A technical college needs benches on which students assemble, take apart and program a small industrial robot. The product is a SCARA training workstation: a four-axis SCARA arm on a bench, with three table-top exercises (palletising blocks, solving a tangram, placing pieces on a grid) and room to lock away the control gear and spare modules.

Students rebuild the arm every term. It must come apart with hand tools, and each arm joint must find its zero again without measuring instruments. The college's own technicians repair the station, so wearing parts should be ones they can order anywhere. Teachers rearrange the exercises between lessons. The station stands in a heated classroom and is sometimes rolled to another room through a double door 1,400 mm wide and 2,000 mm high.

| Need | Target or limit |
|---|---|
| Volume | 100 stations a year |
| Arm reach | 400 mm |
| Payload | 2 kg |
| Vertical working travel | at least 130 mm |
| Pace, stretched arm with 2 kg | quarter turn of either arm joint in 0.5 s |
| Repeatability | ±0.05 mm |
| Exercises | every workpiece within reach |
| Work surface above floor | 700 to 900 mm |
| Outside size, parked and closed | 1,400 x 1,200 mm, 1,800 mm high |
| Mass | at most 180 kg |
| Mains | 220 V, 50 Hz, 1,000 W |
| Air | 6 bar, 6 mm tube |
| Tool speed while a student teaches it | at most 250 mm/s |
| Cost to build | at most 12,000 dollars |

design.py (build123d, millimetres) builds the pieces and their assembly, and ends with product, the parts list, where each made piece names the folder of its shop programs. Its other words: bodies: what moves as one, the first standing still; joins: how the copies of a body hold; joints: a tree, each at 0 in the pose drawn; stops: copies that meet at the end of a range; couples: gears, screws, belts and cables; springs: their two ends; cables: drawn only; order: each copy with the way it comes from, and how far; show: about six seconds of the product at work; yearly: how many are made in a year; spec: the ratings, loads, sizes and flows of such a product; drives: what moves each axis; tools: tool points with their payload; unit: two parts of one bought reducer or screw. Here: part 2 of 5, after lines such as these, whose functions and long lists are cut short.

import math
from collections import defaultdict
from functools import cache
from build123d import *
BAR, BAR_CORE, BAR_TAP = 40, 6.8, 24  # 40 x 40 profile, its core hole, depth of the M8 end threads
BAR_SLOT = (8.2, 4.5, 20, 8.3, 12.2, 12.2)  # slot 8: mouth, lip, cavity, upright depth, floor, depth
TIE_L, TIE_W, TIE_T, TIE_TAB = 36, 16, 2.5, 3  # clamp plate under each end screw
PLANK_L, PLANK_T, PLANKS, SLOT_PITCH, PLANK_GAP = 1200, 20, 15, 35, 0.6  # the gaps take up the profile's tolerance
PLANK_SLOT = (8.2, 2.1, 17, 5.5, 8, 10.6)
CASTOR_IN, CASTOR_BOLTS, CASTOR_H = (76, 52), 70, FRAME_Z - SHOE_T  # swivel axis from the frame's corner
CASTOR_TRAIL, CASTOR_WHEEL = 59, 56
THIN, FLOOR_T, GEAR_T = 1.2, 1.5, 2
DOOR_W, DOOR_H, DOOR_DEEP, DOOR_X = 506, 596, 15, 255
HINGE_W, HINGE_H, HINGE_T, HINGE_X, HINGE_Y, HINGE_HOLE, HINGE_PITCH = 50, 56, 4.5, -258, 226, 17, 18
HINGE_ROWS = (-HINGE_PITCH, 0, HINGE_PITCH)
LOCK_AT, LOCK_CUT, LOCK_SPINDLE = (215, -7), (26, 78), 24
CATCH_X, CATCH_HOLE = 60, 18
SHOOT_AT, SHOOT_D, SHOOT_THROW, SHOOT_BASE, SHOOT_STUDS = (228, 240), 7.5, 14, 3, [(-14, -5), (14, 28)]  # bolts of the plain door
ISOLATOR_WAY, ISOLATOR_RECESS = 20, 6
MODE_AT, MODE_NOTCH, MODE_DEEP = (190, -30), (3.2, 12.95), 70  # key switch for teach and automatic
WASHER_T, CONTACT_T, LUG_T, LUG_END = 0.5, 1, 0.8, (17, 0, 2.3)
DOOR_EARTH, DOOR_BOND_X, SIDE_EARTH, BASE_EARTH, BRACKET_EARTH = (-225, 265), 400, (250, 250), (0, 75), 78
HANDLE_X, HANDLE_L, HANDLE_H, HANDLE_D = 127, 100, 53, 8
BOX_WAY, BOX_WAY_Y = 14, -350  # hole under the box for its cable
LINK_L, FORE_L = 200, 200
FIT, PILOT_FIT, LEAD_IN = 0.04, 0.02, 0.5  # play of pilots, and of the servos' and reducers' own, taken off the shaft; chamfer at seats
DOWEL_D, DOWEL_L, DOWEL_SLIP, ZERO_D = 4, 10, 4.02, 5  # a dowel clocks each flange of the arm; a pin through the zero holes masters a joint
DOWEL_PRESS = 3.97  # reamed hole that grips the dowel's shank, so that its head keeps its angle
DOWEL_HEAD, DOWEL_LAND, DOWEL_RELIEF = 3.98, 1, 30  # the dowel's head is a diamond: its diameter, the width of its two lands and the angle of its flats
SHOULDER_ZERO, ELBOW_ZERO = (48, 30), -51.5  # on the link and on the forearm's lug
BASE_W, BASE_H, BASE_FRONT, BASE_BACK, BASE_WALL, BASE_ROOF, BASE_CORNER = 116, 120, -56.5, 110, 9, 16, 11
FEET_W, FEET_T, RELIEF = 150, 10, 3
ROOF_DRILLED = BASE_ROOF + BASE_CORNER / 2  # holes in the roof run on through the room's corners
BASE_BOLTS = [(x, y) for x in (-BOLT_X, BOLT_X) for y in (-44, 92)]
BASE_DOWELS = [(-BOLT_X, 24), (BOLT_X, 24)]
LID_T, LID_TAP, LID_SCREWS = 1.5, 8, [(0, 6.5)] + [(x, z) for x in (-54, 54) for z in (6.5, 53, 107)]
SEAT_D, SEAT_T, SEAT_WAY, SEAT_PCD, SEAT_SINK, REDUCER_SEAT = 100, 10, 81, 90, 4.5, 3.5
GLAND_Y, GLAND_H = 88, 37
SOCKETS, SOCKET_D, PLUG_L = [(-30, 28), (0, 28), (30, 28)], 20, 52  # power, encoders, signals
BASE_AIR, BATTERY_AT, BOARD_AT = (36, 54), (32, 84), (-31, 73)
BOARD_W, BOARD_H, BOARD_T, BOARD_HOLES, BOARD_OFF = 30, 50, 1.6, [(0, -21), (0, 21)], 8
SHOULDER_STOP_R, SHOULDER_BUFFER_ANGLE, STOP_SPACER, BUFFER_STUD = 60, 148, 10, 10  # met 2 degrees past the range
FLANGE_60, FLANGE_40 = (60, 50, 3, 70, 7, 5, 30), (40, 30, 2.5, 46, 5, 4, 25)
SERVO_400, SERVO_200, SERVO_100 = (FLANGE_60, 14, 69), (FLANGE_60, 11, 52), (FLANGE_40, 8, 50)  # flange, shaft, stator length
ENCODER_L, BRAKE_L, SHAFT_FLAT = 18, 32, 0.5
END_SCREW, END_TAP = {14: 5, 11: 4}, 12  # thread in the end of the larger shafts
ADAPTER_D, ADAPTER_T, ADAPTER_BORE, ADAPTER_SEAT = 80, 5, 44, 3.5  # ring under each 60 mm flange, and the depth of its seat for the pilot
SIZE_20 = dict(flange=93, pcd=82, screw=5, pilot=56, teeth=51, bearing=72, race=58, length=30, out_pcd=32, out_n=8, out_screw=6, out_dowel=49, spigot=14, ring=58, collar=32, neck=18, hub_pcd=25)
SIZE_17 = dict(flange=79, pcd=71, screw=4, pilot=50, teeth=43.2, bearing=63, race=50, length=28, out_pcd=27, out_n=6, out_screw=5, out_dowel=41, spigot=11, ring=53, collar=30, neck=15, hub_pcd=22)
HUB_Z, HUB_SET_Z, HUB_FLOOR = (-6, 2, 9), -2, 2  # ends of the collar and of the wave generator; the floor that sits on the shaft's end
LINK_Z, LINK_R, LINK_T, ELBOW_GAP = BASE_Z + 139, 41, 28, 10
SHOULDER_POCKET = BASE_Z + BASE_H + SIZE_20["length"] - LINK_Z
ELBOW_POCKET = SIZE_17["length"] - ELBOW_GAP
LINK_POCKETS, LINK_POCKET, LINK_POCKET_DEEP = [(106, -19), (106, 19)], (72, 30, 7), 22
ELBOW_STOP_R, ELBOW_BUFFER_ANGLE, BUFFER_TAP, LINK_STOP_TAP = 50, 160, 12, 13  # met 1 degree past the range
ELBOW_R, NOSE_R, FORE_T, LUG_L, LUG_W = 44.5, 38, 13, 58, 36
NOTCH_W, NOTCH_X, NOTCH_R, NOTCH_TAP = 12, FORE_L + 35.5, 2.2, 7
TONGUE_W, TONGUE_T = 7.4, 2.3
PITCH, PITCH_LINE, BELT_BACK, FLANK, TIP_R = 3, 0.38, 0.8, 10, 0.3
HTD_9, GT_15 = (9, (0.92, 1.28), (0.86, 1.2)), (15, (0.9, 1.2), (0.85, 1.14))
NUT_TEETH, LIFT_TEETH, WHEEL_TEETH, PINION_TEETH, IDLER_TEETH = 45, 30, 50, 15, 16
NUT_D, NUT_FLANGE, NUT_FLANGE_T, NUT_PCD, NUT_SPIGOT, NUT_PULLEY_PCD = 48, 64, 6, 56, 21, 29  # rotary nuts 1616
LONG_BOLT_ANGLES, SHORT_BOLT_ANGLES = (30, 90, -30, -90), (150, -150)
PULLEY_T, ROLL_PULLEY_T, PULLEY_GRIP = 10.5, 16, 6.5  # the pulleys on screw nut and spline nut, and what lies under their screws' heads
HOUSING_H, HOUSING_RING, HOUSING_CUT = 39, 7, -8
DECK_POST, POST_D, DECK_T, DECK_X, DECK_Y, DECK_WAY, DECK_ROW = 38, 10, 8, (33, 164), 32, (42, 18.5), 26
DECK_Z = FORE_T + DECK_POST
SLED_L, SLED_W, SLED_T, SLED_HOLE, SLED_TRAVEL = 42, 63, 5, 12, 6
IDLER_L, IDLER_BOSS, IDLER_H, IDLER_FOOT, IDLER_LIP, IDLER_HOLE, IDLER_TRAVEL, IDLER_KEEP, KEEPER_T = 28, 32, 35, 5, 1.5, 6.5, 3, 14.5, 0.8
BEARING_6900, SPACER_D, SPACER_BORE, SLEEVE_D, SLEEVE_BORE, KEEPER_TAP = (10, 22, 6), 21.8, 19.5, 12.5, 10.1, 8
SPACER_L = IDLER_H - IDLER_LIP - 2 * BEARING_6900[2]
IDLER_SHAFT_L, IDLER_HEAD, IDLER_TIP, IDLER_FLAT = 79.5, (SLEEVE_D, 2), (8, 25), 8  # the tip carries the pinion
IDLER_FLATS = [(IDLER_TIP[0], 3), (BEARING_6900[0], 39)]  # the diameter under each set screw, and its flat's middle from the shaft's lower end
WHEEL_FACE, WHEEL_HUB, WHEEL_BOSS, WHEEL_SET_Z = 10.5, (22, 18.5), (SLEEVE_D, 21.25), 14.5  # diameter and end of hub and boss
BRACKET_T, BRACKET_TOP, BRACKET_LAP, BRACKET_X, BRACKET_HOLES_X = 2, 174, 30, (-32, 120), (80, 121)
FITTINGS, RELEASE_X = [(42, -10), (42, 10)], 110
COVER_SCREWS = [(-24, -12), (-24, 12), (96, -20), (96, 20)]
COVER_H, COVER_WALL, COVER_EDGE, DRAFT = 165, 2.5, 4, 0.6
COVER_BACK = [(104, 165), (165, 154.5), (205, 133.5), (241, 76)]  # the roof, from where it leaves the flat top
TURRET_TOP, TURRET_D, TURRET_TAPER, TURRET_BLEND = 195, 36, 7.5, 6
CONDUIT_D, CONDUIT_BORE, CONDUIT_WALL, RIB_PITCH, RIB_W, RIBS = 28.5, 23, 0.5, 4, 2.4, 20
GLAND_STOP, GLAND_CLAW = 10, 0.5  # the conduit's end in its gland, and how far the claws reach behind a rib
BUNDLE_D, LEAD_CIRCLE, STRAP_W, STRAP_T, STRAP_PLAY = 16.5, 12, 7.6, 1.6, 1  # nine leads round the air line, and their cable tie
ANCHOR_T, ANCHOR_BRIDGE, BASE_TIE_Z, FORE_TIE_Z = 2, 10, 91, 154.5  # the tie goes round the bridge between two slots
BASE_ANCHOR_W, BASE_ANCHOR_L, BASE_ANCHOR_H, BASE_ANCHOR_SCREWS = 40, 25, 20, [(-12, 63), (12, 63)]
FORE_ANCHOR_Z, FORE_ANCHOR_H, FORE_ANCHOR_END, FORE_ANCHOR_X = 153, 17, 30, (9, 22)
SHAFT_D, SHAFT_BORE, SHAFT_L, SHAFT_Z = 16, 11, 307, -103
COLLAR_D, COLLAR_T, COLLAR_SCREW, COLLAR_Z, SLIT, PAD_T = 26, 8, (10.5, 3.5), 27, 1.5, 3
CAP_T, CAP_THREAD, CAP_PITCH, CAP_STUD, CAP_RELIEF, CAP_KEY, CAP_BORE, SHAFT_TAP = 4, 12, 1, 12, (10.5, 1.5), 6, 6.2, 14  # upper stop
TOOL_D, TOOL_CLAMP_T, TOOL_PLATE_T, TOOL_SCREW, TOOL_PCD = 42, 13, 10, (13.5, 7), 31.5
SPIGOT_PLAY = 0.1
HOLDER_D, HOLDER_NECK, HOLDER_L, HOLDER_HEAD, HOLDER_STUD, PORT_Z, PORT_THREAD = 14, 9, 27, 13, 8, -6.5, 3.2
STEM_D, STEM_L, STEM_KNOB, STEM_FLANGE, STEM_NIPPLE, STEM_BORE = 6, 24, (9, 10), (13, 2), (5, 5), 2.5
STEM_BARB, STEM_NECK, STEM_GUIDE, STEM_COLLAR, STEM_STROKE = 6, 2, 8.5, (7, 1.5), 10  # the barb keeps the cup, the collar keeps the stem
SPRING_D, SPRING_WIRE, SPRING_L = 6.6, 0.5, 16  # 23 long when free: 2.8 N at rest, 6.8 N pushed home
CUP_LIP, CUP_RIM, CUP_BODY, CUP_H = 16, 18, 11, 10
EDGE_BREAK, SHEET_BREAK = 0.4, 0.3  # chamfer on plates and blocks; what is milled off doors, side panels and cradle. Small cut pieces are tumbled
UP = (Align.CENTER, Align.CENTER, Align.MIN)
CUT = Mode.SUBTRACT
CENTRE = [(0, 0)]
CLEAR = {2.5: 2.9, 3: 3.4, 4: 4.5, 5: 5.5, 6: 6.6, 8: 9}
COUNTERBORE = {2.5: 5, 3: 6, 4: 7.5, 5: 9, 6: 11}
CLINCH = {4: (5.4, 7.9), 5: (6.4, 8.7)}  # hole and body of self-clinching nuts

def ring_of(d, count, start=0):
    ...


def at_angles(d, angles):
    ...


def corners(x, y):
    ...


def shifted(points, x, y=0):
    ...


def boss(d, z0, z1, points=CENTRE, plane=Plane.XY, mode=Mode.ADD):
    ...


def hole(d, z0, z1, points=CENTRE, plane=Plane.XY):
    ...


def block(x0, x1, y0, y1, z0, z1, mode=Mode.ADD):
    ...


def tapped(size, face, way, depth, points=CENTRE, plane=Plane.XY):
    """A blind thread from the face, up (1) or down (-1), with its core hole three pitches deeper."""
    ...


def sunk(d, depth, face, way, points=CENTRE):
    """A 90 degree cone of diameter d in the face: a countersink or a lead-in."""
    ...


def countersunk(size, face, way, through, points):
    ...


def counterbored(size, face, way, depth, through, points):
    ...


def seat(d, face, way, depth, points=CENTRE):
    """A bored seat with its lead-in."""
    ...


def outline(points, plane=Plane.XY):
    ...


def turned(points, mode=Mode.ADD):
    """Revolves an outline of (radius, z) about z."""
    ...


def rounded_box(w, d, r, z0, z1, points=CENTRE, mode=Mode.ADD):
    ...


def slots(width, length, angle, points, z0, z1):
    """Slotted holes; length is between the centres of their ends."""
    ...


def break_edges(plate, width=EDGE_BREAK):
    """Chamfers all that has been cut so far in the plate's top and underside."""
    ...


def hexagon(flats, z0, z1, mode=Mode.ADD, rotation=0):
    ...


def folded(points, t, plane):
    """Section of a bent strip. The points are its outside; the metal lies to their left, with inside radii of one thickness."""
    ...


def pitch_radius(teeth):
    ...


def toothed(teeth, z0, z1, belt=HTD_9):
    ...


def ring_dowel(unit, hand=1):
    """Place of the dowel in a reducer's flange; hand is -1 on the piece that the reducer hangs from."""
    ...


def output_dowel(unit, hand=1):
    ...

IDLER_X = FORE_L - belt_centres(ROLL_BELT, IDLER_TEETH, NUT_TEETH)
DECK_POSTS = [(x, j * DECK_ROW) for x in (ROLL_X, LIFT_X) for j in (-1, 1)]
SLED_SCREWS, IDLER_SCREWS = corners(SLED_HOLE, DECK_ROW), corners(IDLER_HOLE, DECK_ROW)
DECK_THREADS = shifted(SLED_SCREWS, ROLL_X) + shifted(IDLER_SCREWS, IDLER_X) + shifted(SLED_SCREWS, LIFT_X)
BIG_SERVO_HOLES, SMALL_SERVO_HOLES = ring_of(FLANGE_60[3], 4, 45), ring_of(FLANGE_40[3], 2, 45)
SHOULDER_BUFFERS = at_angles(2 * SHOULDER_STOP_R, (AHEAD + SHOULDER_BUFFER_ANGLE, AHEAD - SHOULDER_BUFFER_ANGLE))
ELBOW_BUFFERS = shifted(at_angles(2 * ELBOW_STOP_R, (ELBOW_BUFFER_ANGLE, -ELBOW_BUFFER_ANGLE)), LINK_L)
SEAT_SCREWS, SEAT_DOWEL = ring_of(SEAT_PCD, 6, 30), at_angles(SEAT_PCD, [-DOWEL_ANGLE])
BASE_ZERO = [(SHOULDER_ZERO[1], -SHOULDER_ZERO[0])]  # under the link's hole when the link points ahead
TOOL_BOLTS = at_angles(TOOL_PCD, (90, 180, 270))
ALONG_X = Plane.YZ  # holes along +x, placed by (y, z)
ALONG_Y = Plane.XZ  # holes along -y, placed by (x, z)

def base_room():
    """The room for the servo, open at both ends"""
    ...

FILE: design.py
@cache
def make_base():
    with BuildPart() as base:
        block(-BASE_W / 2, BASE_W / 2, BASE_FRONT, BASE_BACK, 0, BASE_H)
        block(-FEET_W / 2, FEET_W / 2, BASE_FRONT, BASE_BACK, 0, FEET_T)
        across = base.edges().group_by(Axis.X)
        chamfer(across[0] + across[-1] + base.edges().filter_by(Axis.Y).group_by(Axis.Z)[-1], EDGE_BREAK)  # the feet's outer faces and the roof's sides
        block(BASE_WALL - BASE_W / 2, BASE_W / 2 - BASE_WALL, BASE_FRONT, BASE_BACK, 0, RELIEF, CUT)
        extrude(base_room(), amount=BASE_BACK - BASE_FRONT, mode=CUT)
        roof = BASE_H - ROOF_DRILLED
        seat(SEAT_D, BASE_H, -1, SEAT_T)
        hole(SEAT_WAY, roof, BASE_H)
        hole(4, roof, BASE_H, SEAT_SCREWS)
        hole(DOWEL_SLIP, roof, BASE_H, SEAT_DOWEL)
        hole(ZERO_D, roof, BASE_H, BASE_ZERO)
        hole(32, roof, BASE_H, [(0, GLAND_Y)])  # M32 x 1.5 for the gland
        hole(8, roof, BASE_H, SHOULDER_BUFFERS)
        countersunk(4, BASE_H, -1, BASE_ROOF, BASE_ANCHOR_SCREWS)
        hole(CLEAR[8], 0, FEET_T, BASE_BOLTS)
        hole(6.05, 0, FEET_T, BASE_DOWELS)
        tapped(3, -BASE_FRONT, -1, LID_TAP, LID_SCREWS, ALONG_Y)
        tapped(3, -BASE_BACK, 1, LID_TAP, LID_SCREWS, ALONG_Y)
    return base.part


def tie_slots(place):
    """Two slots for a cable tie, through the sheet at the place, whose x crosses it."""
    width = STRAP_T + STRAP_PLAY
    with Locations(place):
        with GridLocations(1, ANCHOR_BRIDGE + width, 1, 2):
            Box(3 * ANCHOR_T, width, STRAP_W + STRAP_PLAY, mode=CUT)


@cache
def make_base_anchor():
    """An angle under the base's roof; the leads are tied to it where they leave the gland"""
    face, roof = GLAND_Y - BUNDLE_D / 2, BASE_H - BASE_ROOF
    with BuildPart() as anchor:
        extrude(folded([(face, roof - BASE_ANCHOR_H), (face, roof), (face - BASE_ANCHOR_L, roof)], ANCHOR_T, Plane.YZ), amount=BASE_ANCHOR_W / 2, both=True)
        hole(CLINCH[4][0], roof - ANCHOR_T, roof, BASE_ANCHOR_SCREWS)
        tie_slots(Location((0, face, BASE_TIE_Z), (0, 0, 90)))
    return anchor.part


@cache
def make_front_cover():
    with BuildPart() as lid:
        rounded_box(BASE_W, BASE_H - RELIEF, 1, 0, LID_T, [(0, (BASE_H + RELIEF) / 2)])
        hole(CLEAR[3], 0, LID_T, LID_SCREWS)
    return lid.part


BATTERY_SCREWS = [(BATTERY_AT[0], BATTERY_AT[1] + j * 10) for j in (-1, 1)]


@cache
def make_connector_cover():
    """The back of the base; z = 0 is its outside"""
    with BuildPart() as lid:
        add(make_front_cover())
        hole(SOCKET_D + 0.2, 0, LID_T, SOCKETS)
        hole(12.2, 0, LID_T, [BASE_AIR])
        hole(CLEAR[3], 0, LID_T, BATTERY_SCREWS)
        hole(CLEAR[4], 0, LID_T, [BASE_EARTH])
        hole(4.2, 0, LID_T, shifted(BOARD_HOLES, *BOARD_AT))
    return lid.part


@cache
def make_brake_board():
    """Fuse and surge suppressor of the lift brake, and the diode of the encoders' cell"""
    with BuildPart() as board:
        block(-BOARD_W / 2, BOARD_W / 2, -BOARD_H / 2, BOARD_H / 2, 0, BOARD_T)
        hole(3.2, 0, BOARD_T, BOARD_HOLES)
    return board.part


@cache
def make_motor_seat():
    """Carries the shoulder's servo below and its reducer above, in seats that are bored in the set-up of its dowel holes"""
    with BuildPart() as plate:
        r = (SEAT_D - FIT) / 2
        turned([(0, 0), (r - LEAD_IN, 0), (r, LEAD_IN), (r, SEAT_T - EDGE_BREAK), (r - EDGE_BREAK, SEAT_T), (0, SEAT_T)])
        seat(FLANGE_60[1], 0, 1, SEAT_T)
        seat(SIZE_20["pilot"], SEAT_T, -1, REDUCER_SEAT)
        hole(5, 0, SEAT_T, BIG_SERVO_HOLES + ring_of(SIZE_20["pcd"], 6))
        counterbored(4, SEAT_T, -1, SEAT_SINK, SEAT_T, SEAT_SCREWS)
        hole(DOWEL_PRESS, 0, SEAT_T, SEAT_DOWEL + ring_dowel(SIZE_20))
    return plate.part


@cache
def make_servo_adapter():
    """Sets a servo back so far that its stock 30 mm shaft brings the wave generator to its depth, and hands its pilot on; z = 0 is the spigot's shoulder"""
    bore, spigot, rim, high = ADAPTER_BORE / 2, (FLANGE_60[1] - FIT) / 2, ADAPTER_D / 2, FLANGE_60[2]
    with BuildPart() as ring:
        turned([(bore, -ADAPTER_T), (rim, -ADAPTER_T), (rim, 0), (spigot, 0), (spigot, high - LEAD_IN), (spigot - LEAD_IN, high), (bore, high)])
        seat(FLANGE_60[1], -ADAPTER_T, 1, ADAPTER_SEAT)
        hole(CLEAR[5], -ADAPTER_T, 0, BIG_SERVO_HOLES)
    return ring.part


SHOULDER_END, ELBOW_END = (FLANGE_60[6] - ADAPTER_T - plate for plate in (SEAT_T, FORE_T))  # the ends of the servos' shafts, from the reducers' faces


def wave_hub(unit, servo, end):
    """Carries the wave generator. A screw draws its floor onto the end of the servo's shaft, which sets its depth"""
    (low, step, _), high = HUB_Z, end + HUB_FLOOR
    bore, collar, neck, screw = (servo[1] + 0.02) / 2, unit["collar"] / 2, (unit["neck"] - FIT) / 2, CLEAR[END_SCREW[servo[1]]] / 2
    turned([(bore, low + LEAD_IN), (bore + LEAD_IN, low), (collar, low), (collar, step), (neck, step), (neck, high - LEAD_IN), (neck - LEAD_IN, high),
            (screw, high), (screw, end), (bore, end)])
    hole(3, HUB_Z[0], HUB_Z[1], ring_of(unit["hub_pcd"], 4, 45))
    hole(4, 0, unit["collar"], [(0, HUB_SET_Z)], ALONG_X)


@cache
def make_shoulder_hub():
    with BuildPart() as hub:
        wave_hub(SIZE_20, SERVO_400, SHOULDER_END)
    return hub.part


@cache
def make_elbow_hub():
    with BuildPart() as hub:
        wave_hub(SIZE_17, SERVO_200, ELBOW_END)
    return hub.part


SHOULDER_OUT = ring_of(SIZE_20["out_pcd"], SIZE_20["out_n"])
ELBOW_OUT = shifted(ring_of(SIZE_17["out_pcd"], SIZE_17["out_n"]), LINK_L)
SHOULDER_SINK, ELBOW_SINK = 8, 5.2  # counterbores of the output screws
SHOULDER_DOWEL, ELBOW_DOWEL = output_dowel(SIZE_20), shifted(output_dowel(SIZE_17, -1), LINK_L)
LINK_ZEROS = [SHOULDER_ZERO, (LINK_L + ELBOW_ZERO, 0)]


def link_plan():
    with BuildSketch() as plan:
        with Locations((LINK_L / 2, 0)):
            SlotCenterToCenter(LINK_L, 2 * LINK_R)
    return plan.sketch


@cache
def make_first_link():
    with BuildPart() as link:
        extrude(link_plan(), amount=LINK_T)
        rounded_box(*LINK_POCKET, 0, LINK_POCKET_DEEP, LINK_POCKETS, CUT)
        break_edges(link, LEAD_IN)
        seat(SIZE_20["bearing"] + 2, 0, 1, SHOULDER_POCKET)
        seat(SIZE_17["bearing"] + 2, LINK_T, -1, ELBOW_POCKET, [(LINK_L, 0)])
        seat(SIZE_20["spigot"], SHOULDER_POCKET, 1, LINK_T)
        seat(SIZE_17["spigot"], LINK_T - ELBOW_POCKET, -1, LINK_T, [(LINK_L, 0)])
        counterbored(6, LINK_T, -1, SHOULDER_SINK, LINK_T, SHOULDER_OUT)
        counterbored(5, 0, 1, ELBOW_SINK, LINK_T, ELBOW_OUT)
        sunk(COUNTERBORE[6] + 2 * EDGE_BREAK, 2 * EDGE_BREAK, LINK_T, -1, SHOULDER_OUT)
        sunk(COUNTERBORE[5] + 2 * EDGE_BREAK, 2 * EDGE_BREAK, 0, 1, ELBOW_OUT)
        hole(DOWEL_PRESS, 0, LINK_T, SHOULDER_DOWEL + ELBOW_DOWEL)
        hole(ZERO_D, 0, LINK_T, LINK_ZEROS)
        tapped(8, 0, 1, LINK_STOP_TAP, [(SHOULDER_STOP_R, 0)])
        tapped(8, LINK_T, -1, BUFFER_TAP, ELBOW_BUFFERS)
    return link.part


# ================================================================ Forearm, from the elbow axis along x
def forearm_plan(inset=0):
    r1, r2 = ELBOW_R - inset, NOSE_R - inset
    lean = math.asin((r1 - r2) / FORE_L)
    rear, front = (r1 * math.sin(lean), r1 * math.cos(lean)), (FORE_L + r2 * math.sin(lean), r2 * math.cos(lean))
    with BuildSketch() as plan:
        with BuildLine():
            ThreePointArc(rear, (-r1, 0), (rear[0], -rear[1]))
            Line((rear[0], -rear[1]), (front[0], -front[1]))
            ThreePointArc((front[0], -front[1]), (FORE_L + r2, 0), front)
            Line(front, rear)
        make_face()
    return plan.sketch


NUT_BOLTS = shifted(at_angles(NUT_PCD, LONG_BOLT_ANGLES + SHORT_BOLT_ANGLES), FORE_L)
FORE_SINK = 5  # counterbores in the forearm plate


def forearm_plate_plan():
    with BuildSketch() as plan:
        add(forearm_plan())
        with Locations((-LUG_L / 2, 0)):
            RectangleRounded(LUG_L, LUG_W, 3)
        fillet(plan.vertices().filter_by(lambda v: abs(abs(v.Y) - LUG_W / 2) < 0.01 and v.X > -ELBOW_R), 9)
    return plan.sketch


@cache
def make_forearm_plate():
    with BuildPart() as plate:
        extrude(forearm_plate_plan(), amount=FORE_T)
        break_edges(plate, LEAD_IN)
        rounded_box(10, NOTCH_W, NOTCH_R, 0, FORE_T, [(NOTCH_X + 5, 0)], CUT)
        for d, x in ((FLANGE_60[1], 0), (NUT_D, FORE_L)):
            seat(d, 0, 1, FORE_T, [(x, 0)])
            seat(d, FORE_T, -1, FORE_T, [(x, 0)])
        counterbored(4, FORE_T, -1, FORE_SINK, FORE_T, ring_of(SIZE_17["pcd"], 6))
        hole(DOWEL_PRESS, 0, FORE_T, ring_dowel(SIZE_17, -1))
        hole(ZERO_D, 0, FORE_T, [(ELBOW_ZERO, 0)])
        hole(5, 0, FORE_T, BIG_SERVO_HOLES)
        hole(4, 0, FORE_T, NUT_BOLTS)
        counterbored(4, 0, 1, FORE_SINK, FORE_T, DECK_POSTS)
        hole(8, 0, FORE_T, [(ELBOW_STOP_R, 0)])
        tapped(3, NOTCH_X, -1, NOTCH_TAP, [(0, FORE_T / 2)], ALONG_X)
    return plate.part


@cache
def make_nut_housing():
    """Holds the screw nut in line over the spline nut, and is open toward the belts"""
    with BuildPart() as housing:
        boss(NUT_FLANGE, 0, HOUSING_H)
        seat(NUT_D, 0, 1, HOUSING_H)
        seat(NUT_D, HOUSING_H, -1, HOUSING_H)
        block(-NUT_FLANGE, HOUSING_CUT, -NUT_FLANGE, NUT_FLANGE, 0, HOUSING_H - HOUSING_RING, CUT)
        hole(CLEAR[4], 0, HOUSING_H, at_angles(NUT_PCD, LONG_BOLT_ANGLES))
        hole(4, 0, HOUSING_H, at_angles(NUT_PCD, SHORT_BOLT_ANGLES))
    return housing.part


PULLEY_BOLTS = ring_of(NUT_PULLEY_PCD, 4, 45)


def large_pulley(thick, belt):
    toothed(NUT_TEETH, 0, thick, belt)
    rim = pitch_radius(NUT_TEETH) - PITCH_LINE
    turned([(rim - LEAD_IN, thick), (rim + LEAD_IN, thick - 2 * LEAD_IN), (rim + LEAD_IN, thick)], CUT)  # leads the belt on
    seat(NUT_SPIGOT, 0, 1, thick)
    counterbored(3, thick, -1, thick - PULLEY_GRIP, thick, PULLEY_BOLTS)


@cache
def make_nut_pulley():
    """On the screw nut"""
    with BuildPart() as pulley:
        large_pulley(PULLEY_T, HTD_9)
    return pulley.part


@cache
def make_roll_pulley():
    """On the spline nut"""
    with BuildPart() as pulley:
        large_pulley(ROLL_PULLEY_T, GT_15)
    return pulley.part


@cache
def make_idler_wheel():
    with BuildPart() as wheel:
        toothed(WHEEL_TEETH, 0, WHEEL_FACE)
        boss(WHEEL_HUB[0], WHEEL_FACE, WHEEL_HUB[1])
        boss(WHEEL_BOSS[0], WHEEL_HUB[1], WHEEL_BOSS[1])
        hole(BEARING_6900[0] + 0.02, 0, WHEEL_BOSS[1])
        hole(4, 0, WHEEL_HUB[0], [(0, WHEEL_SET_Z)], ALONG_X)
    return wheel.part


@cache
def make_idler_shaft():
    """Hangs from its head, on z = 0, and steps down under the wheel to the pinion's bore"""
    r, tip, head = BEARING_6900[0] / 2, IDLER_TIP[0] / 2, IDLER_HEAD[0] / 2
    end, shoulder = -IDLER_SHAFT_L, IDLER_TIP[1] - IDLER_SHAFT_L
    with BuildPart() as shaft:
        turned([(0, end), (tip - LEAD_IN, end), (tip, end + LEAD_IN), (tip, shoulder), (r - LEAD_IN, shoulder), (r, shoulder + LEAD_IN),
                (r, 0), (head, 0), (head, IDLER_HEAD[1]), (0, IDLER_HEAD[1])])
        for d, z in IDLER_FLATS:
            block(d / 2 - SHAFT_FLAT, r, -r, r, end + z - IDLER_FLAT / 2, end + z + IDLER_FLAT / 2, CUT)
    return shaft.part


IDLER_KEEPERS = ring_of(2 * IDLER_KEEP, 2, 45)


@cache
def make_idler_block():
    with BuildPart() as housing:
        block(-IDLER_L / 2, IDLER_L / 2, -SLED_W / 2, SLED_W / 2, 0, IDLER_FOOT)
        block(-IDLER_L / 2, IDLER_L / 2, -IDLER_BOSS / 2, IDLER_BOSS / 2, 0, IDLER_H)
        seat(BEARING_6900[1], IDLER_H, -1, IDLER_H - IDLER_LIP)
        hole(SPACER_BORE, 0, IDLER_H)
        tapped(3, IDLER_H, -1, KEEPER_TAP, IDLER_KEEPERS)
        slots(CLEAR[4], IDLER_TRAVEL, 0, IDLER_SCREWS, 0, IDLER_FOOT)
    return housing.part


@cache
def make_bearing_spacer():
    with BuildPart() as spacer:
        boss(SPACER_D, 0, SPACER_L)
        hole(SPACER_BORE, 0, SPACER_L)
    return spacer.part


@cache
def make_bearing_sleeve():
    with BuildPart() as sleeve:
        boss(SLEEVE_D, 0, SPACER_L)
        hole(SLEEVE_BORE, 0, SPACER_L)
    return sleeve.part


def deck_plan():
    with BuildSketch() as plan:
        with Locations((sum(DECK_X) / 2, 0)):
            RectangleRounded(DECK_X[1] - DECK_X[0], 2 * DECK_Y, 2)
        with Locations((DECK_WAY[0] + DECK_X[1] / 2, 0)):
            RectangleRounded(DECK_X[1], 2 * DECK_WAY[1], 6, mode=CUT)
    return plan.sketch

@cache
def make_motor_deck():
    """A fork on four posts, along which both motors and the idler slide to tension the belts"""
    with BuildPart() as deck:
        extrude(deck_plan(), amount=DECK_T)
        hole(4, 0, DECK_T, DECK_THREADS)
        countersunk(4, DECK_T, -1, DECK_T, DECK_POSTS)
        hole(4, -DECK_Y, DECK_Y, [(x, DECK_T / 2) for x in BRACKET_HOLES_X], ALONG_Y)
    return deck.part


POST_TAP = 11


@cache
def make_deck_post():
    with BuildPart() as post:
        boss(POST_D, 0, DECK_POST)
        tapped(4, 0, 1, POST_TAP)
        tapped(4, DECK_POST, -1, POST_TAP)
    return post.part


@cache
def make_motor_plate():
    with BuildPart() as plate:
        rounded_box(SLED_L, SLED_W, 2, 0, SLED_T)
        hole(FLANGE_40[1] + 0.3, 0, SLED_T)
        hole(4, 0, SLED_T, SMALL_SERVO_HOLES)
        slots(CLEAR[4], SLED_TRAVEL, 0, SLED_SCREWS, 0, SLED_T)
    return plate.part


FORE_ANCHOR_SCREWS = [(x, FORE_ANCHOR_Z) for x in FORE_ANCHOR_X]


@cache
def make_harness_bracket():
    """A channel that carries the gland, the air fittings, the brake button and the cover"""
    low, (back, front), tongue = BRACKET_TOP - BRACKET_LAP, BRACKET_X, DECK_Y - 3 * BRACKET_T
    with BuildPart() as bracket:
        extrude(folded([(DECK_Y, low), (DECK_Y, BRACKET_TOP), (-DECK_Y, BRACKET_TOP), (-DECK_Y, low)], BRACKET_T, Plane.YZ), amount=front)
        extrude(outline([(0, -tongue), (0, tongue), (back / 2, tongue), (back, 18), (back, -18), (back / 2, -tongue)], Plane.XY.offset(BRACKET_TOP)), amount=BRACKET_T, dir=(0, 0, -1))
        roof = (BRACKET_TOP - BRACKET_T, BRACKET_TOP)
        hole(32.4, *roof)
        hole(12.2, *roof, FITTINGS + [(RELEASE_X, 0)])
        hole(CLINCH[4][0], *roof, COVER_SCREWS)
        hole(CLEAR[4], -DECK_Y, DECK_Y, FORE_ANCHOR_SCREWS, ALONG_Y)
    return bracket.part


@cache
def make_bracket_leg():
    """Lies flat: x is along the forearm and y its height"""
    low, high, front = DECK_Z - 3, BRACKET_TOP - 2 * BRACKET_T, BRACKET_X[1]
    with BuildPart() as plate:
        with BuildSketch() as side:
            Polygon((BRACKET_HOLES_X[0] - 8, low), (front + 8, low), (front + 8, low + 20), (front, low + 40), (front, high), (0, high), (0, BRACKET_TOP - BRACKET_LAP), align=None)
            fillet(side.vertices(), 2)
        extrude(amount=BRACKET_T)
        hole(CLEAR[4], 0, BRACKET_T, [(x, DECK_Z + DECK_T / 2) for x in BRACKET_HOLES_X] + FORE_ANCHOR_SCREWS)
        rounded_box(22, 26, 4, 0, BRACKET_T, [(IDLER_X, DECK_Z + DECK_T + 22)], CUT)  # lets a key at the idler's screws
    return plate.part


@cache
def make_forearm_anchor():
    """A stirrup between the bracket's flanges; the leads are tied to it where they leave the gland"""
    back = -BUNDLE_D / 2 - ANCHOR_T
    with BuildPart() as anchor:
        section = [(FORE_ANCHOR_END, DECK_Y - BRACKET_T), (back, DECK_Y - BRACKET_T)]
        extrude(folded(section + [(x, -y) for x, y in section[::-1]], ANCHOR_T, Plane.XY.offset(FORE_ANCHOR_Z)), amount=FORE_ANCHOR_H / 2, both=True)
        hole(CLINCH[4][0], -DECK_Y, DECK_Y, FORE_ANCHOR_SCREWS, ALONG_Y)
        tie_slots(Pos(back, 0, FORE_TIE_Z))
    return anchor.part


@cache
def cover_body(inset):
    """The cover's outside, or the room that lies inset inside it; z = 0 is its rim."""
    outside = Edge.make_spline([Vector(*p) for p in COVER_BACK], [Vector(1, -0.05), Vector(0.3, -1)])
    with BuildSketch(Plane.XZ) as side:
        with BuildLine():
            roof = Spline(*[outside @ (k / 8) + (outside % (k / 8)).cross(Vector(0, 0, inset)) for k in range(9)], tangents=(outside % 0, outside % 1))
            Polyline(roof @ 1, (COVER_BACK[-1][0] + 5, -20), (-60, -20), (-60, (roof @ 0).Y), roof @ 0)
        make_face()
    with BuildPart() as body:
        extrude(forearm_plan(inset), amount=TURRET_TOP, taper=DRAFT)
        extrude(side.sketch, amount=2 * ELBOW_R, both=True, mode=Mode.INTERSECT)
        fillet([e for e in body.edges() if e.bounding_box().min.Z > 1 and e.bounding_box().size.X > 1], COVER_EDGE - inset)
        foot, top = 105, TURRET_TOP + inset
        radius = lambda z: TURRET_D / 2 - inset + (TURRET_TOP - z) * math.tan(math.radians(TURRET_TAPER))
        with Locations(Location((FORE_L, 0, foot - 10), (0, 0, 180))):
            Cone(radius(foot - 10), radius(top), top - foot + 10, align=UP)
        fillet(body.edges(Select.NEW), TURRET_BLEND + inset)
    return body.part


@cache
def cover_core():
    """The room inside the cover, with the openings in its roof."""
    pad = BRACKET_TOP - FORE_T
    with BuildPart() as core:
        add(cover_body(COVER_WALL))
        with Locations(*[(x, y, pad) for x, y in COVER_SCREWS]):
            Cone(4.6, 5, COVER_H - pad, align=UP, mode=CUT)  # pads that sit on the bracket
        for d, points in ((CLEAR[4], COVER_SCREWS), (42, CENTRE), (17, FITTINGS), (15, [(RELEASE_X, 0)])):
            boss(d, pad - 1, COVER_H + 2, points)
    return core.part


@cache
def cover_tongue():
    """Hangs from the rim into the plate's notch."""
    with BuildPart() as tongue:
        with BuildSketch():
            with Locations((NOTCH_X + TONGUE_T / 2, 0)):
                Rectangle(TONGUE_T, TONGUE_W)
        extrude(amount=1 - FORE_T, taper=DRAFT)
    return tongue.part


@cache
def make_cover():
    with BuildPart() as cover:
        add(cover_body(0))
        add(cover_core(), mode=CUT)
        add(cover_tongue())
        hole(CLEAR[3], NOTCH_X - 1, NOTCH_X + 5, [(0, -FORE_T / 2)], ALONG_X)
    return cover.part


# ================================================================ Shaft fittings and tool
def slit_clamp(d, t, size, screw):
    """A ring for the shaft, slit along +x and drawn shut by a screw from +y."""
    x, head = screw
    boss(d, 0, t)
    chamfer(edges().filter_by(GeomType.CIRCLE), LEAD_IN)
    seat(SHAFT_D, t, -1, t)
    block(0, d, -SLIT / 2, SLIT / 2, 0, t, CUT)
    hole(size, 0, d, [(x, t / 2)], ALONG_Y)
    hole(CLEAR[size], -d, 0, [(x, t / 2)], ALONG_Y)
    hole(COUNTERBORE[size], -d, -head, [(x, t / 2)], ALONG_Y)


@cache
def make_stop_collar():
    with BuildPart() as collar:
        slit_clamp(COLLAR_D, COLLAR_T, 2.5, COLLAR_SCREW)
    return collar.part


@cache
def make_stop_cap():
    """Screws into the top of the shaft, which is z = 0, and keeps it in its nuts"""
    r, head, root, relief = CAP_THREAD / 2, COLLAR_D / 2, CAP_RELIEF[0] / 2, CAP_RELIEF[1]
    with BuildPart() as cap:
        turned([(CAP_BORE / 2, -CAP_STUD), (root, -CAP_STUD), (r, r - root - CAP_STUD), (r, -relief), (root, -relief), (root, 0), (head, 0),
                (head, CAP_T - LEAD_IN), (head - LEAD_IN, CAP_T), (CAP_BORE / 2, CAP_T)])
        hexagon(CAP_KEY, -CAP_STUD, CAP_T, CUT)
    return cap.part


@cache
def make_tool_clamp():
    with BuildPart() as clamp:
        slit_clamp(TOOL_D, TOOL_CLAMP_T, 5, TOOL_SCREW)
        hole(4, 0, TOOL_CLAMP_T, TOOL_BOLTS)
    return clamp.part


TOOL_SPIGOT, TOOL_SINK = 3, 4.5


@cache
def make_tool_plate():
    with BuildPart() as plate:
        r, spigot, top = TOOL_D / 2, (SHAFT_BORE - SPIGOT_PLAY) / 2, TOOL_PLATE_T + TOOL_SPIGOT
        turned([(3, 0), (r - LEAD_IN, 0), (r, LEAD_IN), (r, TOOL_PLATE_T - LEAD_IN), (r - LEAD_IN, TOOL_PLATE_T), (spigot, TOOL_PLATE_T), (spigot, top - LEAD_IN), (spigot - LEAD_IN, top), (3, top)])
        counterbored(4, 0, 1, TOOL_SINK, TOOL_PLATE_T, TOOL_BOLTS)
    return plate.part


# ---- Level compensator: a stem that slides against a spring in its holder
SPRING_Z = STEM_GUIDE + STEM_COLLAR[1] - HOLDER_L


@cache
def make_cup_holder():
    """Screws into the tool plate; the vacuum comes in at its side and goes down through the stem."""
    with BuildPart() as holder:
        turned([(0, HOLDER_STUD), (2.4, HOLDER_STUD), (3, HOLDER_STUD - 0.6), (3, 0), (HOLDER_NECK / 2, 0), (HOLDER_NECK / 2, -HOLDER_L), (0, -HOLDER_L)])
        hexagon(HOLDER_D, -HOLDER_HEAD, 0, rotation=30)
        hole(STEM_D, -HOLDER_L, SPRING_Z)
        hole(STEM_COLLAR[0] + 0.1, STEM_GUIDE - HOLDER_L, SPRING_Z + SPRING_L)
        hole(5, 0, HOLDER_D, [(0, PORT_Z)], ALONG_X)
    return holder.part


@cache
def make_cup_stem():
    """z = 0 is the mouth of the holder. The pin above the collar guides the spring and ends the stroke."""
    r, collar, knob, flange, nipple, barb = (d / 2 for d in (STEM_D - FIT, STEM_COLLAR[0], STEM_KNOB[0], STEM_FLANGE[0], STEM_NIPPLE[0], STEM_BARB))
    seat_z, waist, brim = STEM_GUIDE + STEM_COLLAR[1], STEM_KNOB[1] - STEM_L, STEM_FLANGE[1] - STEM_L
    top, neck, end = seat_z + SPRING_L - STEM_STROKE, -STEM_L - STEM_NECK, -STEM_L - STEM_NIPPLE[1]
    with BuildPart() as stem:
        turned([(STEM_BORE / 2, top), (nipple, top), (nipple, seat_z), (collar, seat_z), (collar, STEM_GUIDE), (r, STEM_GUIDE), (r, waist), (knob, waist - 2),
                (knob, brim), (flange, brim), (flange, -STEM_L), (nipple, -STEM_L), (nipple, neck), (barb, neck), (barb, neck - LEAD_IN), (nipple - LEAD_IN, end), (STEM_BORE / 2, end)])
    return stem.part


@cache
def make_cup_spring():
    with BuildPart() as spring:
        boss(SPRING_D, 0, SPRING_L)
        hole(SPRING_D - 2 * SPRING_WIRE, 0, SPRING_L)
    return spring.part


# ================================================================ Standard parts
CAP_HEAD = {2.5: (4.5, 2), 3: (5.5, 2.5), 4: (7, 3), 5: (8.5, 4), 6: (10, 5), 8: (13, 6)}  # diameter, key
SMALL_KEY = {3: 2, 4: 2.5, 5: 3, 6: 4, 8: 5}


def shank(size, length):
    tip = min(0.12 * size, 0.6)
    return [(0, -length), (size / 2 - tip, -length), (size / 2, tip - length)]


@cache
def make_cap_screw(size, length):
    head, key = CAP_HEAD[size]
    with BuildPart() as screw:
        turned(shank(size, length) + [(size / 2, 0), (head / 2, 0), (head / 2, 0.9 * size), (head / 2 - 0.08 * size, size), (0, size)])
        hexagon(key, 0.45 * size, size, CUT)
    return screw.part


@cache
def make_frame_screw():
    """DIN 7984 M8 x 25: two low heads pass each other in a post."""
    with BuildPart() as screw:
        turned(shank(8, 25) + [(4, 0), (6.5, 0), (6.5, 4.4), (5.9, 5), (0, 5)])
        hexagon(5, 1.2, 5, CUT)
    return screw.part


@cache
def make_clamp_plate():
    """Lies behind the lips of a slot that runs along x; its tabs reach into the end of the rail, at z = 0, and keep it from turning"""
    lip = BAR_SLOT[1]
    with BuildPart() as plate:
        block(-TIE_L / 2, TIE_L / 2, -TIE_W / 2, TIE_W / 2, lip, lip + TIE_T)
        for side in (-1, 1):
            block(side * TIE_L / 2, side * (TIE_L / 2 - TIE_T), -3.95, 3.95, -TIE_TAB, lip)
        hole(8.4, lip, lip + TIE_T)
    return plate.part


def button_head(size, length, flange):
    r, high = 0.95 * size, 0.55 * size
    turned(shank(size, length) + [(size / 2, 0), (flange * size, 0), (flange * size, 0.15 * high), (0.9 * r, 0.42 * high), (0.68 * r, 0.78 * high), (0.42 * r, high), (0, high)])
    hexagon(SMALL_KEY[size], 0.3 * high, high, CUT)


@cache
def make_button_screw(size, length):
    with BuildPart() as screw:
        button_head(size, length, 0.95)
    return screw.part


@cache
def make_plank_screw():
    with BuildPart() as screw:
        button_head(6, 50, 1.13)
    return screw.part


@cache
def make_countersunk_screw(size, length):
    with BuildPart() as screw:
        turned(shank(size, length) + [(size / 2, -0.62 * size), (1.12 * size, 0), (0, 0)])
        hexagon(SMALL_KEY[size], -0.45 * size, 0, CUT)
    return screw.part


@cache
def make_set_screw(size, length):
    with BuildPart() as screw:
        turned(shank(size, length) + [(size / 2, 0), (0, 0)])
        hexagon(size / 2, -0.45 * length, 0, CUT)
    return screw.part


def hammer_nut(size, length, thick, bevel, neck):
    """Drawn turned and tight: the slot runs along x, and the underside of its lips is z = 0."""
    extrude(outline([(-length / 2, 0), (-length / 2, bevel - thick), (bevel - length / 2, -thick), (length / 2 - bevel, -thick), (length / 2, bevel - thick), (length / 2, 0)], Plane.YZ), amount=3.9, both=True)
    for across, amount, mode in ((length, -thick, Mode.INTERSECT), (7.8, neck, Mode.ADD)):
        with BuildSketch() as plan:
            Rectangle(7.8, across)
            fillet([v for v in plan.vertices() if v.X * v.Y > 0], 3.5)
        extrude(plan.sketch, amount=amount, mode=mode)
    hole(size, -thick, neck)


@cache
def make_frame_nut(size):
    with BuildPart() as nut:
        hammer_nut(size, 19, 5, 2.5, 2.2)
    return nut.part


@cache
def make_plank_nut(size):
    with BuildPart() as nut:
        hammer_nut(size, 16, 4.2, 1.8, 1.6)
    return nut.part


@cache
def make_ball_nut():
    """Slides along x behind the lips, which are z = 0; its sprung ball presses on the slot's floor and keeps it at its mark"""
    half = [(3.9, 1.6), (3.9, 0), (8, 0), (8, -3.2), (4.2, -7.5)]
    with BuildPart() as nut:
        extrude(outline(half + [(-y, z) for y, z in half[::-1]], Plane.YZ), amount=11, both=True)
        with Locations((7, 0, PLANK_SLOT[1] - PLANK_SLOT[5] + 2)):
            Sphere(2)
        hole(6, -7.5, 1.6)
    return nut.part


@cache
def make_clinch_nut(size):
    neck, body = CLINCH[size]
    with BuildPart() as nut:
        turned([(size / 2, -0.9), (neck / 2, -0.9), (neck / 2, 0), (body / 2, 0), (body / 2, 2), (size / 2, 2)])
    return nut.part


@cache
def make_washer(bore, outside, thick):
    with BuildPart() as washer:
        boss(outside, 0, thick)
        hole(bore, 0, thick)
    return washer.part


@cache
def make_spring_washer(bore, outside, thick):
    with BuildPart() as washer:
        add(make_washer(bore, outside, thick))
        with Locations(Location((outside / 2, 0, thick / 2), (30, 0, 0))):
            Box(outside, 0.35, 4 * thick, mode=CUT)
    return washer.part


@cache
def make_grommet():
    with BuildPart() as grommet:
        r = ISOLATOR_WAY / 2
        turned([(7.5, 2), (12.5, 2), (12.5, 0), (r, 0), (r, -1.5), (r + 1, -1.5), (r - 1, -4), (7.5, -4)])  # its cone leads it into the hole
        fillet(grommet.edges().group_by(Axis.Z)[-1], 0.6)
    return grommet.part


WELD_STUD_M, WELD_STUD_PITCH, WELD_STUD_L, EARTH_STUD_L, WELD_STUD_FLANGE, WELD_STUD_H = 4, 0.7, 16, 12, 5.5, 1  # ISO 13918 PT


@cache
def make_stud(flange, length):
    with BuildPart() as stud:
        Cylinder(flange / 2, WELD_STUD_H, align=UP)
        chamfer(stud.edges().group_by(Axis.Z)[-1], 0.25 * WELD_STUD_H)
        Cylinder(WELD_STUD_M / 2 - 0.33 * WELD_STUD_PITCH, 2, align=UP)  # plain neck, where the rolled thread runs out
        with Locations((0, 0, 2)):
            Cylinder(WELD_STUD_M / 2, length - 2, align=UP)
        chamfer(stud.edges().group_by(Axis.Z)[-1], 0.6 * WELD_STUD_PITCH)
    return stud.part


@cache
def make_lock_washer():
    with BuildPart() as washer:
        boss(8, 0, WASHER_T)
        hole(4.3, 0, WASHER_T)
        hole(1.2, 0, WASHER_T, ring_of(8, 10))
    return washer.part


@cache
def make_earth_lug():
    with BuildPart() as lug:
        boss(8, 0, LUG_T)
        block(0, 10, -2, 2, 0, LUG_T)
        boss(4.4, 8, LUG_END[0], [LUG_END[1:]], ALONG_X)
        hole(4.3, 0, LUG_T)
    return lug.part


@cache
def make_cable_bush():
    with BuildPart() as bush:
        r, end = BOX_WAY / 2 - 0.05, -PLANK_T - 3
        turned([(5.5, end), (r - 0.6, end), (r + 0.5, -PLANK_T), (r, -PLANK_T), (r, 0), (9, 0), (9, 1.5), (6.5, 1.5), (5.5, 0.5)])
        with Locations((0, 0, end)):
            with PolarLocations(0, 3, angular_range=180):
                Box(18, 1.5, 14, align=UP, mode=CUT)  # six barbed fingers that catch under the plank
    return bush.part


@cache
def make_standoff():
    with BuildPart() as standoff:
        boss(4.2, 0, 8)
        hole(3, 0, 8)
    return standoff.part


@cache
def make_flange_nut():
    with BuildPart() as nut:
        boss(10, 0, 0.9)
        hexagon(7, 0, 4.5)
        hole(4, 0, 4.5)
    return nut.part


@cache
def make_dowel(d, length):
    with BuildPart() as pin:
        boss(d, 0, length)
        chamfer(pin.edges().filter_by(GeomType.CIRCLE), d / 10)
    return pin.part


@cache
def make_diamond_dowel():
    """A round shank under a head that bears along y only. With x toward a flange's pilot, it clocks the flange and leaves the centring to the pilot"""
    lean = math.tan(math.radians(DOWEL_RELIEF))
    waist = DOWEL_LAND / 2 + math.sqrt(DOWEL_HEAD ** 2 - DOWEL_LAND ** 2) / 2 * lean
    with BuildPart() as pin:
        boss(DOWEL_D, 0, DOWEL_L / 2)
        boss(DOWEL_HEAD, DOWEL_L / 2, DOWEL_L)
        ends = pin.edges().group_by(Axis.Z)
        chamfer(ends[0] + ends[-1], DOWEL_D / 10)
        with BuildSketch(Plane.XY.offset(DOWEL_L / 2)) as flats:
            Circle(DOWEL_D)
            Polygon((waist, 0), (0, waist / lean), (-waist, 0), (0, -waist / lean), align=None, mode=CUT)
        extrude(flats.sketch, amount=DOWEL_L / 2, mode=CUT)
    return pin.part


@cache
def make_hole_cap():
    with BuildPart() as cap:
        turned([(0, 2.4), (4.5, 2), (7.4, 1.1), (8.2, 0), (6.7, 0), (6.7, -BAR_SLOT[1]), (7.1, -BAR_SLOT[1]), (6.3, -7), (5.7, -7), (5.7, 0), (0, 0)])
        with Locations((0, 0, -7)):
            with PolarLocations(0, 3, angular_range=180):
                Box(16, 1.5, 7, align=UP, mode=CUT)  # six barbed fingers that catch behind the slot's lips
    return cap.part


@cache
def make_eye_bolt():
    with BuildPart() as eye:
        turned(shank(5, 10) + [(2.5, 0), (6, 0), (6, 1.5), (0, 1.5)])
        with Locations(Location((0, 0, 8), (90, 0, 0))):
            Torus(6, 1.5)
    return eye.part


# ---- Levelling castor, standing on z = 0 with its wheel toward +x
@cache
def make_castor_top():
    with BuildPart() as top:
        rounded_box(90, 90, 8, CASTOR_H - 4, CASTOR_H)
        hole(CLEAR[8], CASTOR_H - 4, CASTOR_H, corners(CASTOR_BOLTS / 2, CASTOR_BOLTS / 2))
        boss(66, 82, CASTOR_H - 4)
        boss(20, 79.1, 82)
    return top.part


CASTOR_AXLE = [(CASTOR_TRAIL, CASTOR_WHEEL / 2 + 1)]


@cache
def make_castor_body():
    with BuildPart() as body:
        turned([(0, 79), (33, 79), (33, 23), (41, 23), (41, 54), (39.5, 58), (39.5, 80), (36, 82), (0, 82)])
        for side in (-1, 1):
            with BuildSketch(Plane.XZ.offset(side * 13.5)):
                with Locations(*CASTOR_AXLE):
                    Circle(19)
                Polygon((33, 23), (CASTOR_TRAIL, 10), (CASTOR_TRAIL + 18, 35), (56, 76.5), (33, 76.5), align=None)
            extrude(amount=side * 6)
        hole(CASTOR_WHEEL + 4, -13.5, 13.5, CASTOR_AXLE, ALONG_Y)
        boss(8, -20.5, 20.5, CASTOR_AXLE, ALONG_Y)
        with Locations(Rot(0, 0, -98), Rot(0, 0, 98)):
            with Locations((40, 0, 69)):
                Box(36, 52, 20, mode=CUT)
        hole(20.1, 76, 82)
    return body.part


@cache
def make_castor_thumbwheel():
    with BuildPart() as wheel:
        boss(64, 66, 79)
        hole(11, 66, 79, ring_of(66, 10))
        hole(12, 66, 79)
    return wheel.part


@cache
def make_castor_foot():
    with BuildPart() as foot:
        turned([(0, 0), (26, 0), (30.5, 4), (30.5, 24), (12, 26), (12, 56), (30, 58), (30, 65), (6, 65), (6, 78), (0, 78)])
    return foot.part


@cache
def make_castor_wheel():
    with BuildPart() as wheel:
        boss(CASTOR_WHEEL, -13, 13, CASTOR_AXLE, ALONG_Y)
        fillet(wheel.edges().filter_by(GeomType.CIRCLE), 4)
        hole(8, -13, 13, CASTOR_AXLE, ALONG_Y)
    return wheel.part


# ---- Door fittings; the door's outside is z = 0 and its inside +z
def hinge_leaf(side):
    block(0, side * HINGE_W / 2, -HINGE_H / 2, HINGE_H / 2, -HINGE_T, 0)
    hole(2 * HINGE_T + 0.4, -HINGE_H, HINGE_H, [(0, -HINGE_T)], ALONG_Y)
    for y0, y1 in ([(-9.8, 9.8)] if side > 0 else [(-HINGE_H / 2, -10), (10, HINGE_H / 2)]):
        boss(2 * HINGE_T, y0, y1, [(0, -HINGE_T)], ALONG_Y)
        block(0, side * 6, y0, y1, -HINGE_T, 0)
    countersunk(5, -HINGE_T, 1, HINGE_T, [(side * HINGE_HOLE, y) for y in HINGE_ROWS])


@cache
def make_frame_leaf():
    with BuildPart() as leaf:
        hinge_leaf(-1)
        boss(4, -10, 10, [(0, -HINGE_T)], ALONG_Y)
    return leaf.part


@cache
def make_door_leaf():
    with BuildPart() as leaf:
        hinge_leaf(1)
        hole(4.1, -10, 10, [(0, -HINGE_T)], ALONG_Y)
    return leaf.part


LOCK_DEEP, LOCK_SCREWS = 13, [(0, -10), (0, -28)]


@cache
def make_lock_body():
    with BuildPart() as body:
        rounded_box(32, 86, 2, -3, 0)
        rounded_box(*LOCK_CUT, 1.5, 0, LOCK_DEEP)
        rounded_box(21, 74, 3, -3, 3, mode=CUT)
        hole(8.1, 0, LOCK_DEEP, [(0, LOCK_SPINDLE)])
        boss(3, LOCK_DEEP, 18, [(10, LOCK_SPINDLE - 9.5), (-9.5, LOCK_SPINDLE + 10)])  # stops of the tongue
        hole(4, 5, LOCK_DEEP, LOCK_SCREWS)
    return body.part


@cache
def make_lock_handle():
    with BuildPart() as handle:
        rounded_box(19, 46, 4, -3.5, 3, [(0, -2)])
        boss(19, -1.5, 3, [(0, LOCK_SPINDLE)])  # hub
        rounded_box(10, 14, 3, -3.5, 3, [(0, LOCK_SPINDLE - 3)])  # neck
        rounded_box(19, 8, 1, -3.5, 3, [(0, -31)])
        block(-6, 6, -30, -20, 1, 3)
        hole(16, -3.5, 0, [(0, -14)])
    return handle.part


@cache
def make_lock_cylinder():
    with BuildPart() as cylinder:
        boss(16, -4, 0, [(0, -14)])
        block(-0.8, 0.8, -18, -10, -4, -1, CUT)
    return cylinder.part


@cache
def make_lock_tongue():
    with BuildPart() as tongue:
        boss(8, 3.1, DOOR_DEEP + 3, [(0, LOCK_SPINDLE)])
        boss(14, LOCK_DEEP + 0.1, DOOR_DEEP + 3, [(0, LOCK_SPINDLE)])
        rounded_box(64, 16, 7.9, DOOR_DEEP + 0.5, DOOR_DEEP + 3, [(24, LOCK_SPINDLE)])
    return tongue.part


@cache
def make_lock_clamp():
    with BuildPart() as clamp:
        block(-16, 16, -35, -3, THIN, LOCK_DEEP + 2)
        block(-14, 14, -35, -3, THIN, LOCK_DEEP + 0.4, CUT)
        hole(CLEAR[4], 0, LOCK_DEEP + 2, LOCK_SCREWS)
    return clamp.part


@cache
def make_shoot_body():
    """The knob is at the origin; the bolt shoots along +y into a rail's slot"""
    with BuildPart() as body:
        block(-19.5, 19.5, -15, 40, THIN, THIN + SHOOT_BASE)
        block(-8, 8, -15, 40, THIN, BAR / 2 + 6)
        hole(SHOOT_D + 0.2, -40, 15, [(0, BAR / 2)], ALONG_Y)
        slots(5.2, SHOOT_THROW, 90, [(0, SHOOT_THROW / 2)], BAR / 2, BAR)
        hole(6, THIN, THIN + SHOOT_BASE, SHOOT_STUDS)
    return body.part


@cache
def make_shoot_bolt():
    with BuildPart() as bolt:
        boss(SHOOT_D, -56, 12, [(0, BAR / 2)], ALONG_Y)
        boss(5, BAR / 2, BAR - 3)
    return bolt.part


@cache
def make_door_catch():
    """Sits over a rail's slot and reaches along -y to the door's skin"""
    with BuildPart() as catch:
        block(-CATCH_HOLE - 6, CATCH_HOLE + 6, -4.7, 10, 0, 4)
        block(-11, 11, -4.7, 10, 0, 18)
        block(-11, 11, THIN - BAR / 2, 0, 6, 18)
        hole(CLEAR[5], 0, 4, [(-CATCH_HOLE, 0), (CATCH_HOLE, 0)])
    return catch.part


@cache
def make_handle():
    with BuildPart() as handle:
        with BuildLine(Plane.YZ) as path:
            FilletPolyline((-HANDLE_L / 2, 0), (-HANDLE_L / 2, HANDLE_H - HANDLE_D / 2), (HANDLE_L / 2, HANDLE_H - HANDLE_D / 2), (HANDLE_L / 2, 0), radius=10)
        with BuildSketch():
            with Locations((0, -HANDLE_L / 2)):
                Circle(HANDLE_D / 2)
        sweep(path=path.line)
        hole(4, 0, 10, [(0, -HANDLE_L / 2), (0, HANDLE_L / 2)])
    return handle.part


# ---- Panel parts; the panel's face is z = 0
@cache
def make_lock_nut(thread, flats, high):
    with BuildPart() as nut:
        hexagon(flats, -high, 0)
        hole(thread, -high, 0)
    return nut.part


@cache
def make_button_body():
    with BuildPart() as body:
        turned([(0, -30), (8.5, -30), (8.5, -16), (9.5, -16), (9.5, 0), (11, 0), (11, 0.8), (9.6, 2), (7.3, 2), (7.3, -3), (0, -3)])
        block(-6, 6, -1.4, 1.4, -35, -30)
    return body.part


@cache
def make_button_cap():
    with BuildPart() as cap:
        boss(14.5, -3, 2.3)
        chamfer(cap.edges().group_by(Axis.Z)[-1], 0.5)
    return cap.part


@cache
def make_stop_body():
    with BuildPart() as body:
        turned([(0, -34), (10, -34), (10, -14), (11, -14), (11, 0), (12.5, 0), (12.5, 2), (8, 4), (8, 12), (0, 12)])
    return body.part


@cache
def make_stop_mushroom():
    with BuildPart() as head:
        turned([(0, 12), (8.1, 12), (8.1, 9), (11.5, 9), (11.5, 16), (13, 17), (13, 21), (11, 24), (6, 25.5), (0, 26)])
    return head.part


@cache
def make_mode_switch():
    """22 mm key switch, drawn with its key taken out"""
    with BuildPart() as head:
        turned([(0, -16), (11, -16), (11, 0), (15, 0), (15, 7.5), (13.5, 9), (9.5, 9), (9.5, 10.5), (0, 10.5)])
        block(-1.5, 1.5, 10, 12.7, -1, 0)  # lug in the hole's notch
        block(-1, 1, -4, 4, 4, 10.5, CUT)
    return head.part


@cache
def make_mode_contacts():
    """Carrier and three contact blocks, clamped on the key switch's barrel"""
    with BuildPart() as contacts:
        block(-15, 15, -17, 17, -20, -12)
        hole(22, -16, -12)
        with GridLocations(10, 1, 3, 1):
            block(-4.9, 4.9, -20, 20, -MODE_DEEP, -20)
    return contacts.part


@cache
def make_release_button():
    with BuildPart() as button:
        turned([(0, -13), (6, -13), (6, 0), (7, 0), (7, 4), (4.5, 4), (4.5, 5), (0, 5)])
    return button.part


@cache
def make_air_bulkhead():
    with BuildPart() as union:
        turned([(2, -15), (6, -15), (6, 0), (5.5, 0), (5.5, 13), (4, 13), (4, 16), (5.5, 16), (5.5, 17.5), (3, 17.5), (3, 6), (2, 6)])
        hexagon(14, 0, 4)
        hole(4, -15, 6)
        hole(6, -15, -4)
    return union.part


@cache
def make_air_tube():
    with BuildPart() as tube:
        boss(6, 0, 34)
        hole(4, 0, 34)
    return tube.part


@cache
def make_reducing_union():
    with BuildPart() as union:
        turned([(3, 0), (5, 0), (5, 2), (6, 2), (6, 11), (4, 14), (5, 17), (5, 27), (4, 27), (4, 30), (2, 30), (2, 20), (1.3, 20), (1.3, 9), (3, 9)])
    return union.part


@cache
def make_tool_fitting():
    with BuildPart() as fitting:
        turned([(1.2, -PORT_THREAD), (2.5, -PORT_THREAD), (2.5, 0), (4.5, 0), (4.5, 11), (3.2, 11), (3.2, 12.5), (4.2, 12.5), (4.2, 14), (2, 14), (2, 3), (1.2, 3)])
    return fitting.part


@cache
def make_suction_cup():
    """A 16 mm cup: it seals on that circle, 16.4 when pressed, and its rim stands clear of the work. A small triangle leaves it 1.2 all round."""
    with BuildPart() as cup:
        nipple, barb, body, lip, rim = (d / 2 for d in (STEM_NIPPLE[0], STEM_BARB, CUP_BODY, CUP_LIP, CUP_RIM))
        turned([(nipple, 0), (body - 0.5, 0), (body, -3), (body, 4 - CUP_H), (body + 1, 2.8 - CUP_H), (rim, 1.8 - CUP_H), (rim, 1.2 - CUP_H), (lip, -CUP_H), (lip - 0.6, -CUP_H),
                (body, 0.9 - CUP_H), (barb, 1.5 - CUP_H), (barb, -STEM_NECK), (nipple, -STEM_NECK)])
    return cup.part


@cache
def make_conduit_gland():
    claw = GLAND_STOP + 4 * RIB_PITCH + RIB_W
    with BuildPart() as gland:
        turned([(12.5, -12), (16, -12), (16, 0), (17, 0), (17, 9), (19.5, 9), (19.5, GLAND_H - 3), (18, GLAND_H), (14.4, GLAND_H),
                (14.4, claw + 1.4), (CONDUIT_D / 2 - GLAND_CLAW, claw + 0.3), (CONDUIT_D / 2 - GLAND_CLAW, claw), (14.4, claw), (14.4, GLAND_STOP), (12.5, GLAND_STOP)])
        hexagon(35.5, 0, 8)
        hole(25, -12, GLAND_STOP)
        hole(2, 12, GLAND_H, ring_of(40, 12))
        turned([(15.8, 16), (16.8, 16), (16.8, GLAND_H), (15.8, GLAND_H)], CUT)
        with Locations((0, 0, 16)):
            with PolarLocations(0, 3, angular_range=180):
                Box(33, 1.5, GLAND_H, align=UP, mode=CUT)  # six fingers inside the sleeve, whose claws catch behind a rib of the conduit
    return gland.part


@cache
def make_conduit_end():
    """The straight end of the corrugated conduit, which stands in a gland."""
    with BuildPart() as end:
        for inset, mode in ((0, Mode.ADD), (CONDUIT_WALL, CUT)):
            boss(CONDUIT_BORE + 2 * (CONDUIT_WALL - inset), 0, RIBS * RIB_PITCH, mode=mode)
            with Locations(*[(0, 0, k * RIB_PITCH + inset) for k in range(RIBS)]):
                Cylinder(CONDUIT_D / 2 - inset, RIB_W - 2 * inset, align=UP, mode=mode)
    return end.part


@cache
def make_cable_tie():
    """Closed round the leads, which run along z, and round the anchor's bridge at -x"""
    back = -BUNDLE_D / 2 - ANCHOR_T
    with BuildPart() as tie:
        for out, mode in ((STRAP_T, Mode.ADD), (0, CUT)):
            boss(BUNDLE_D + 2 * out, -STRAP_W / 2, STRAP_W / 2, mode=mode)
            block(back - out, 0, -ANCHOR_BRIDGE / 2 - out, ANCHOR_BRIDGE / 2 + out, -STRAP_W / 2, STRAP_W / 2, mode)
        block(back - 7.6, back, -5, 6.8, -6, 6)  # head
    return tie.part
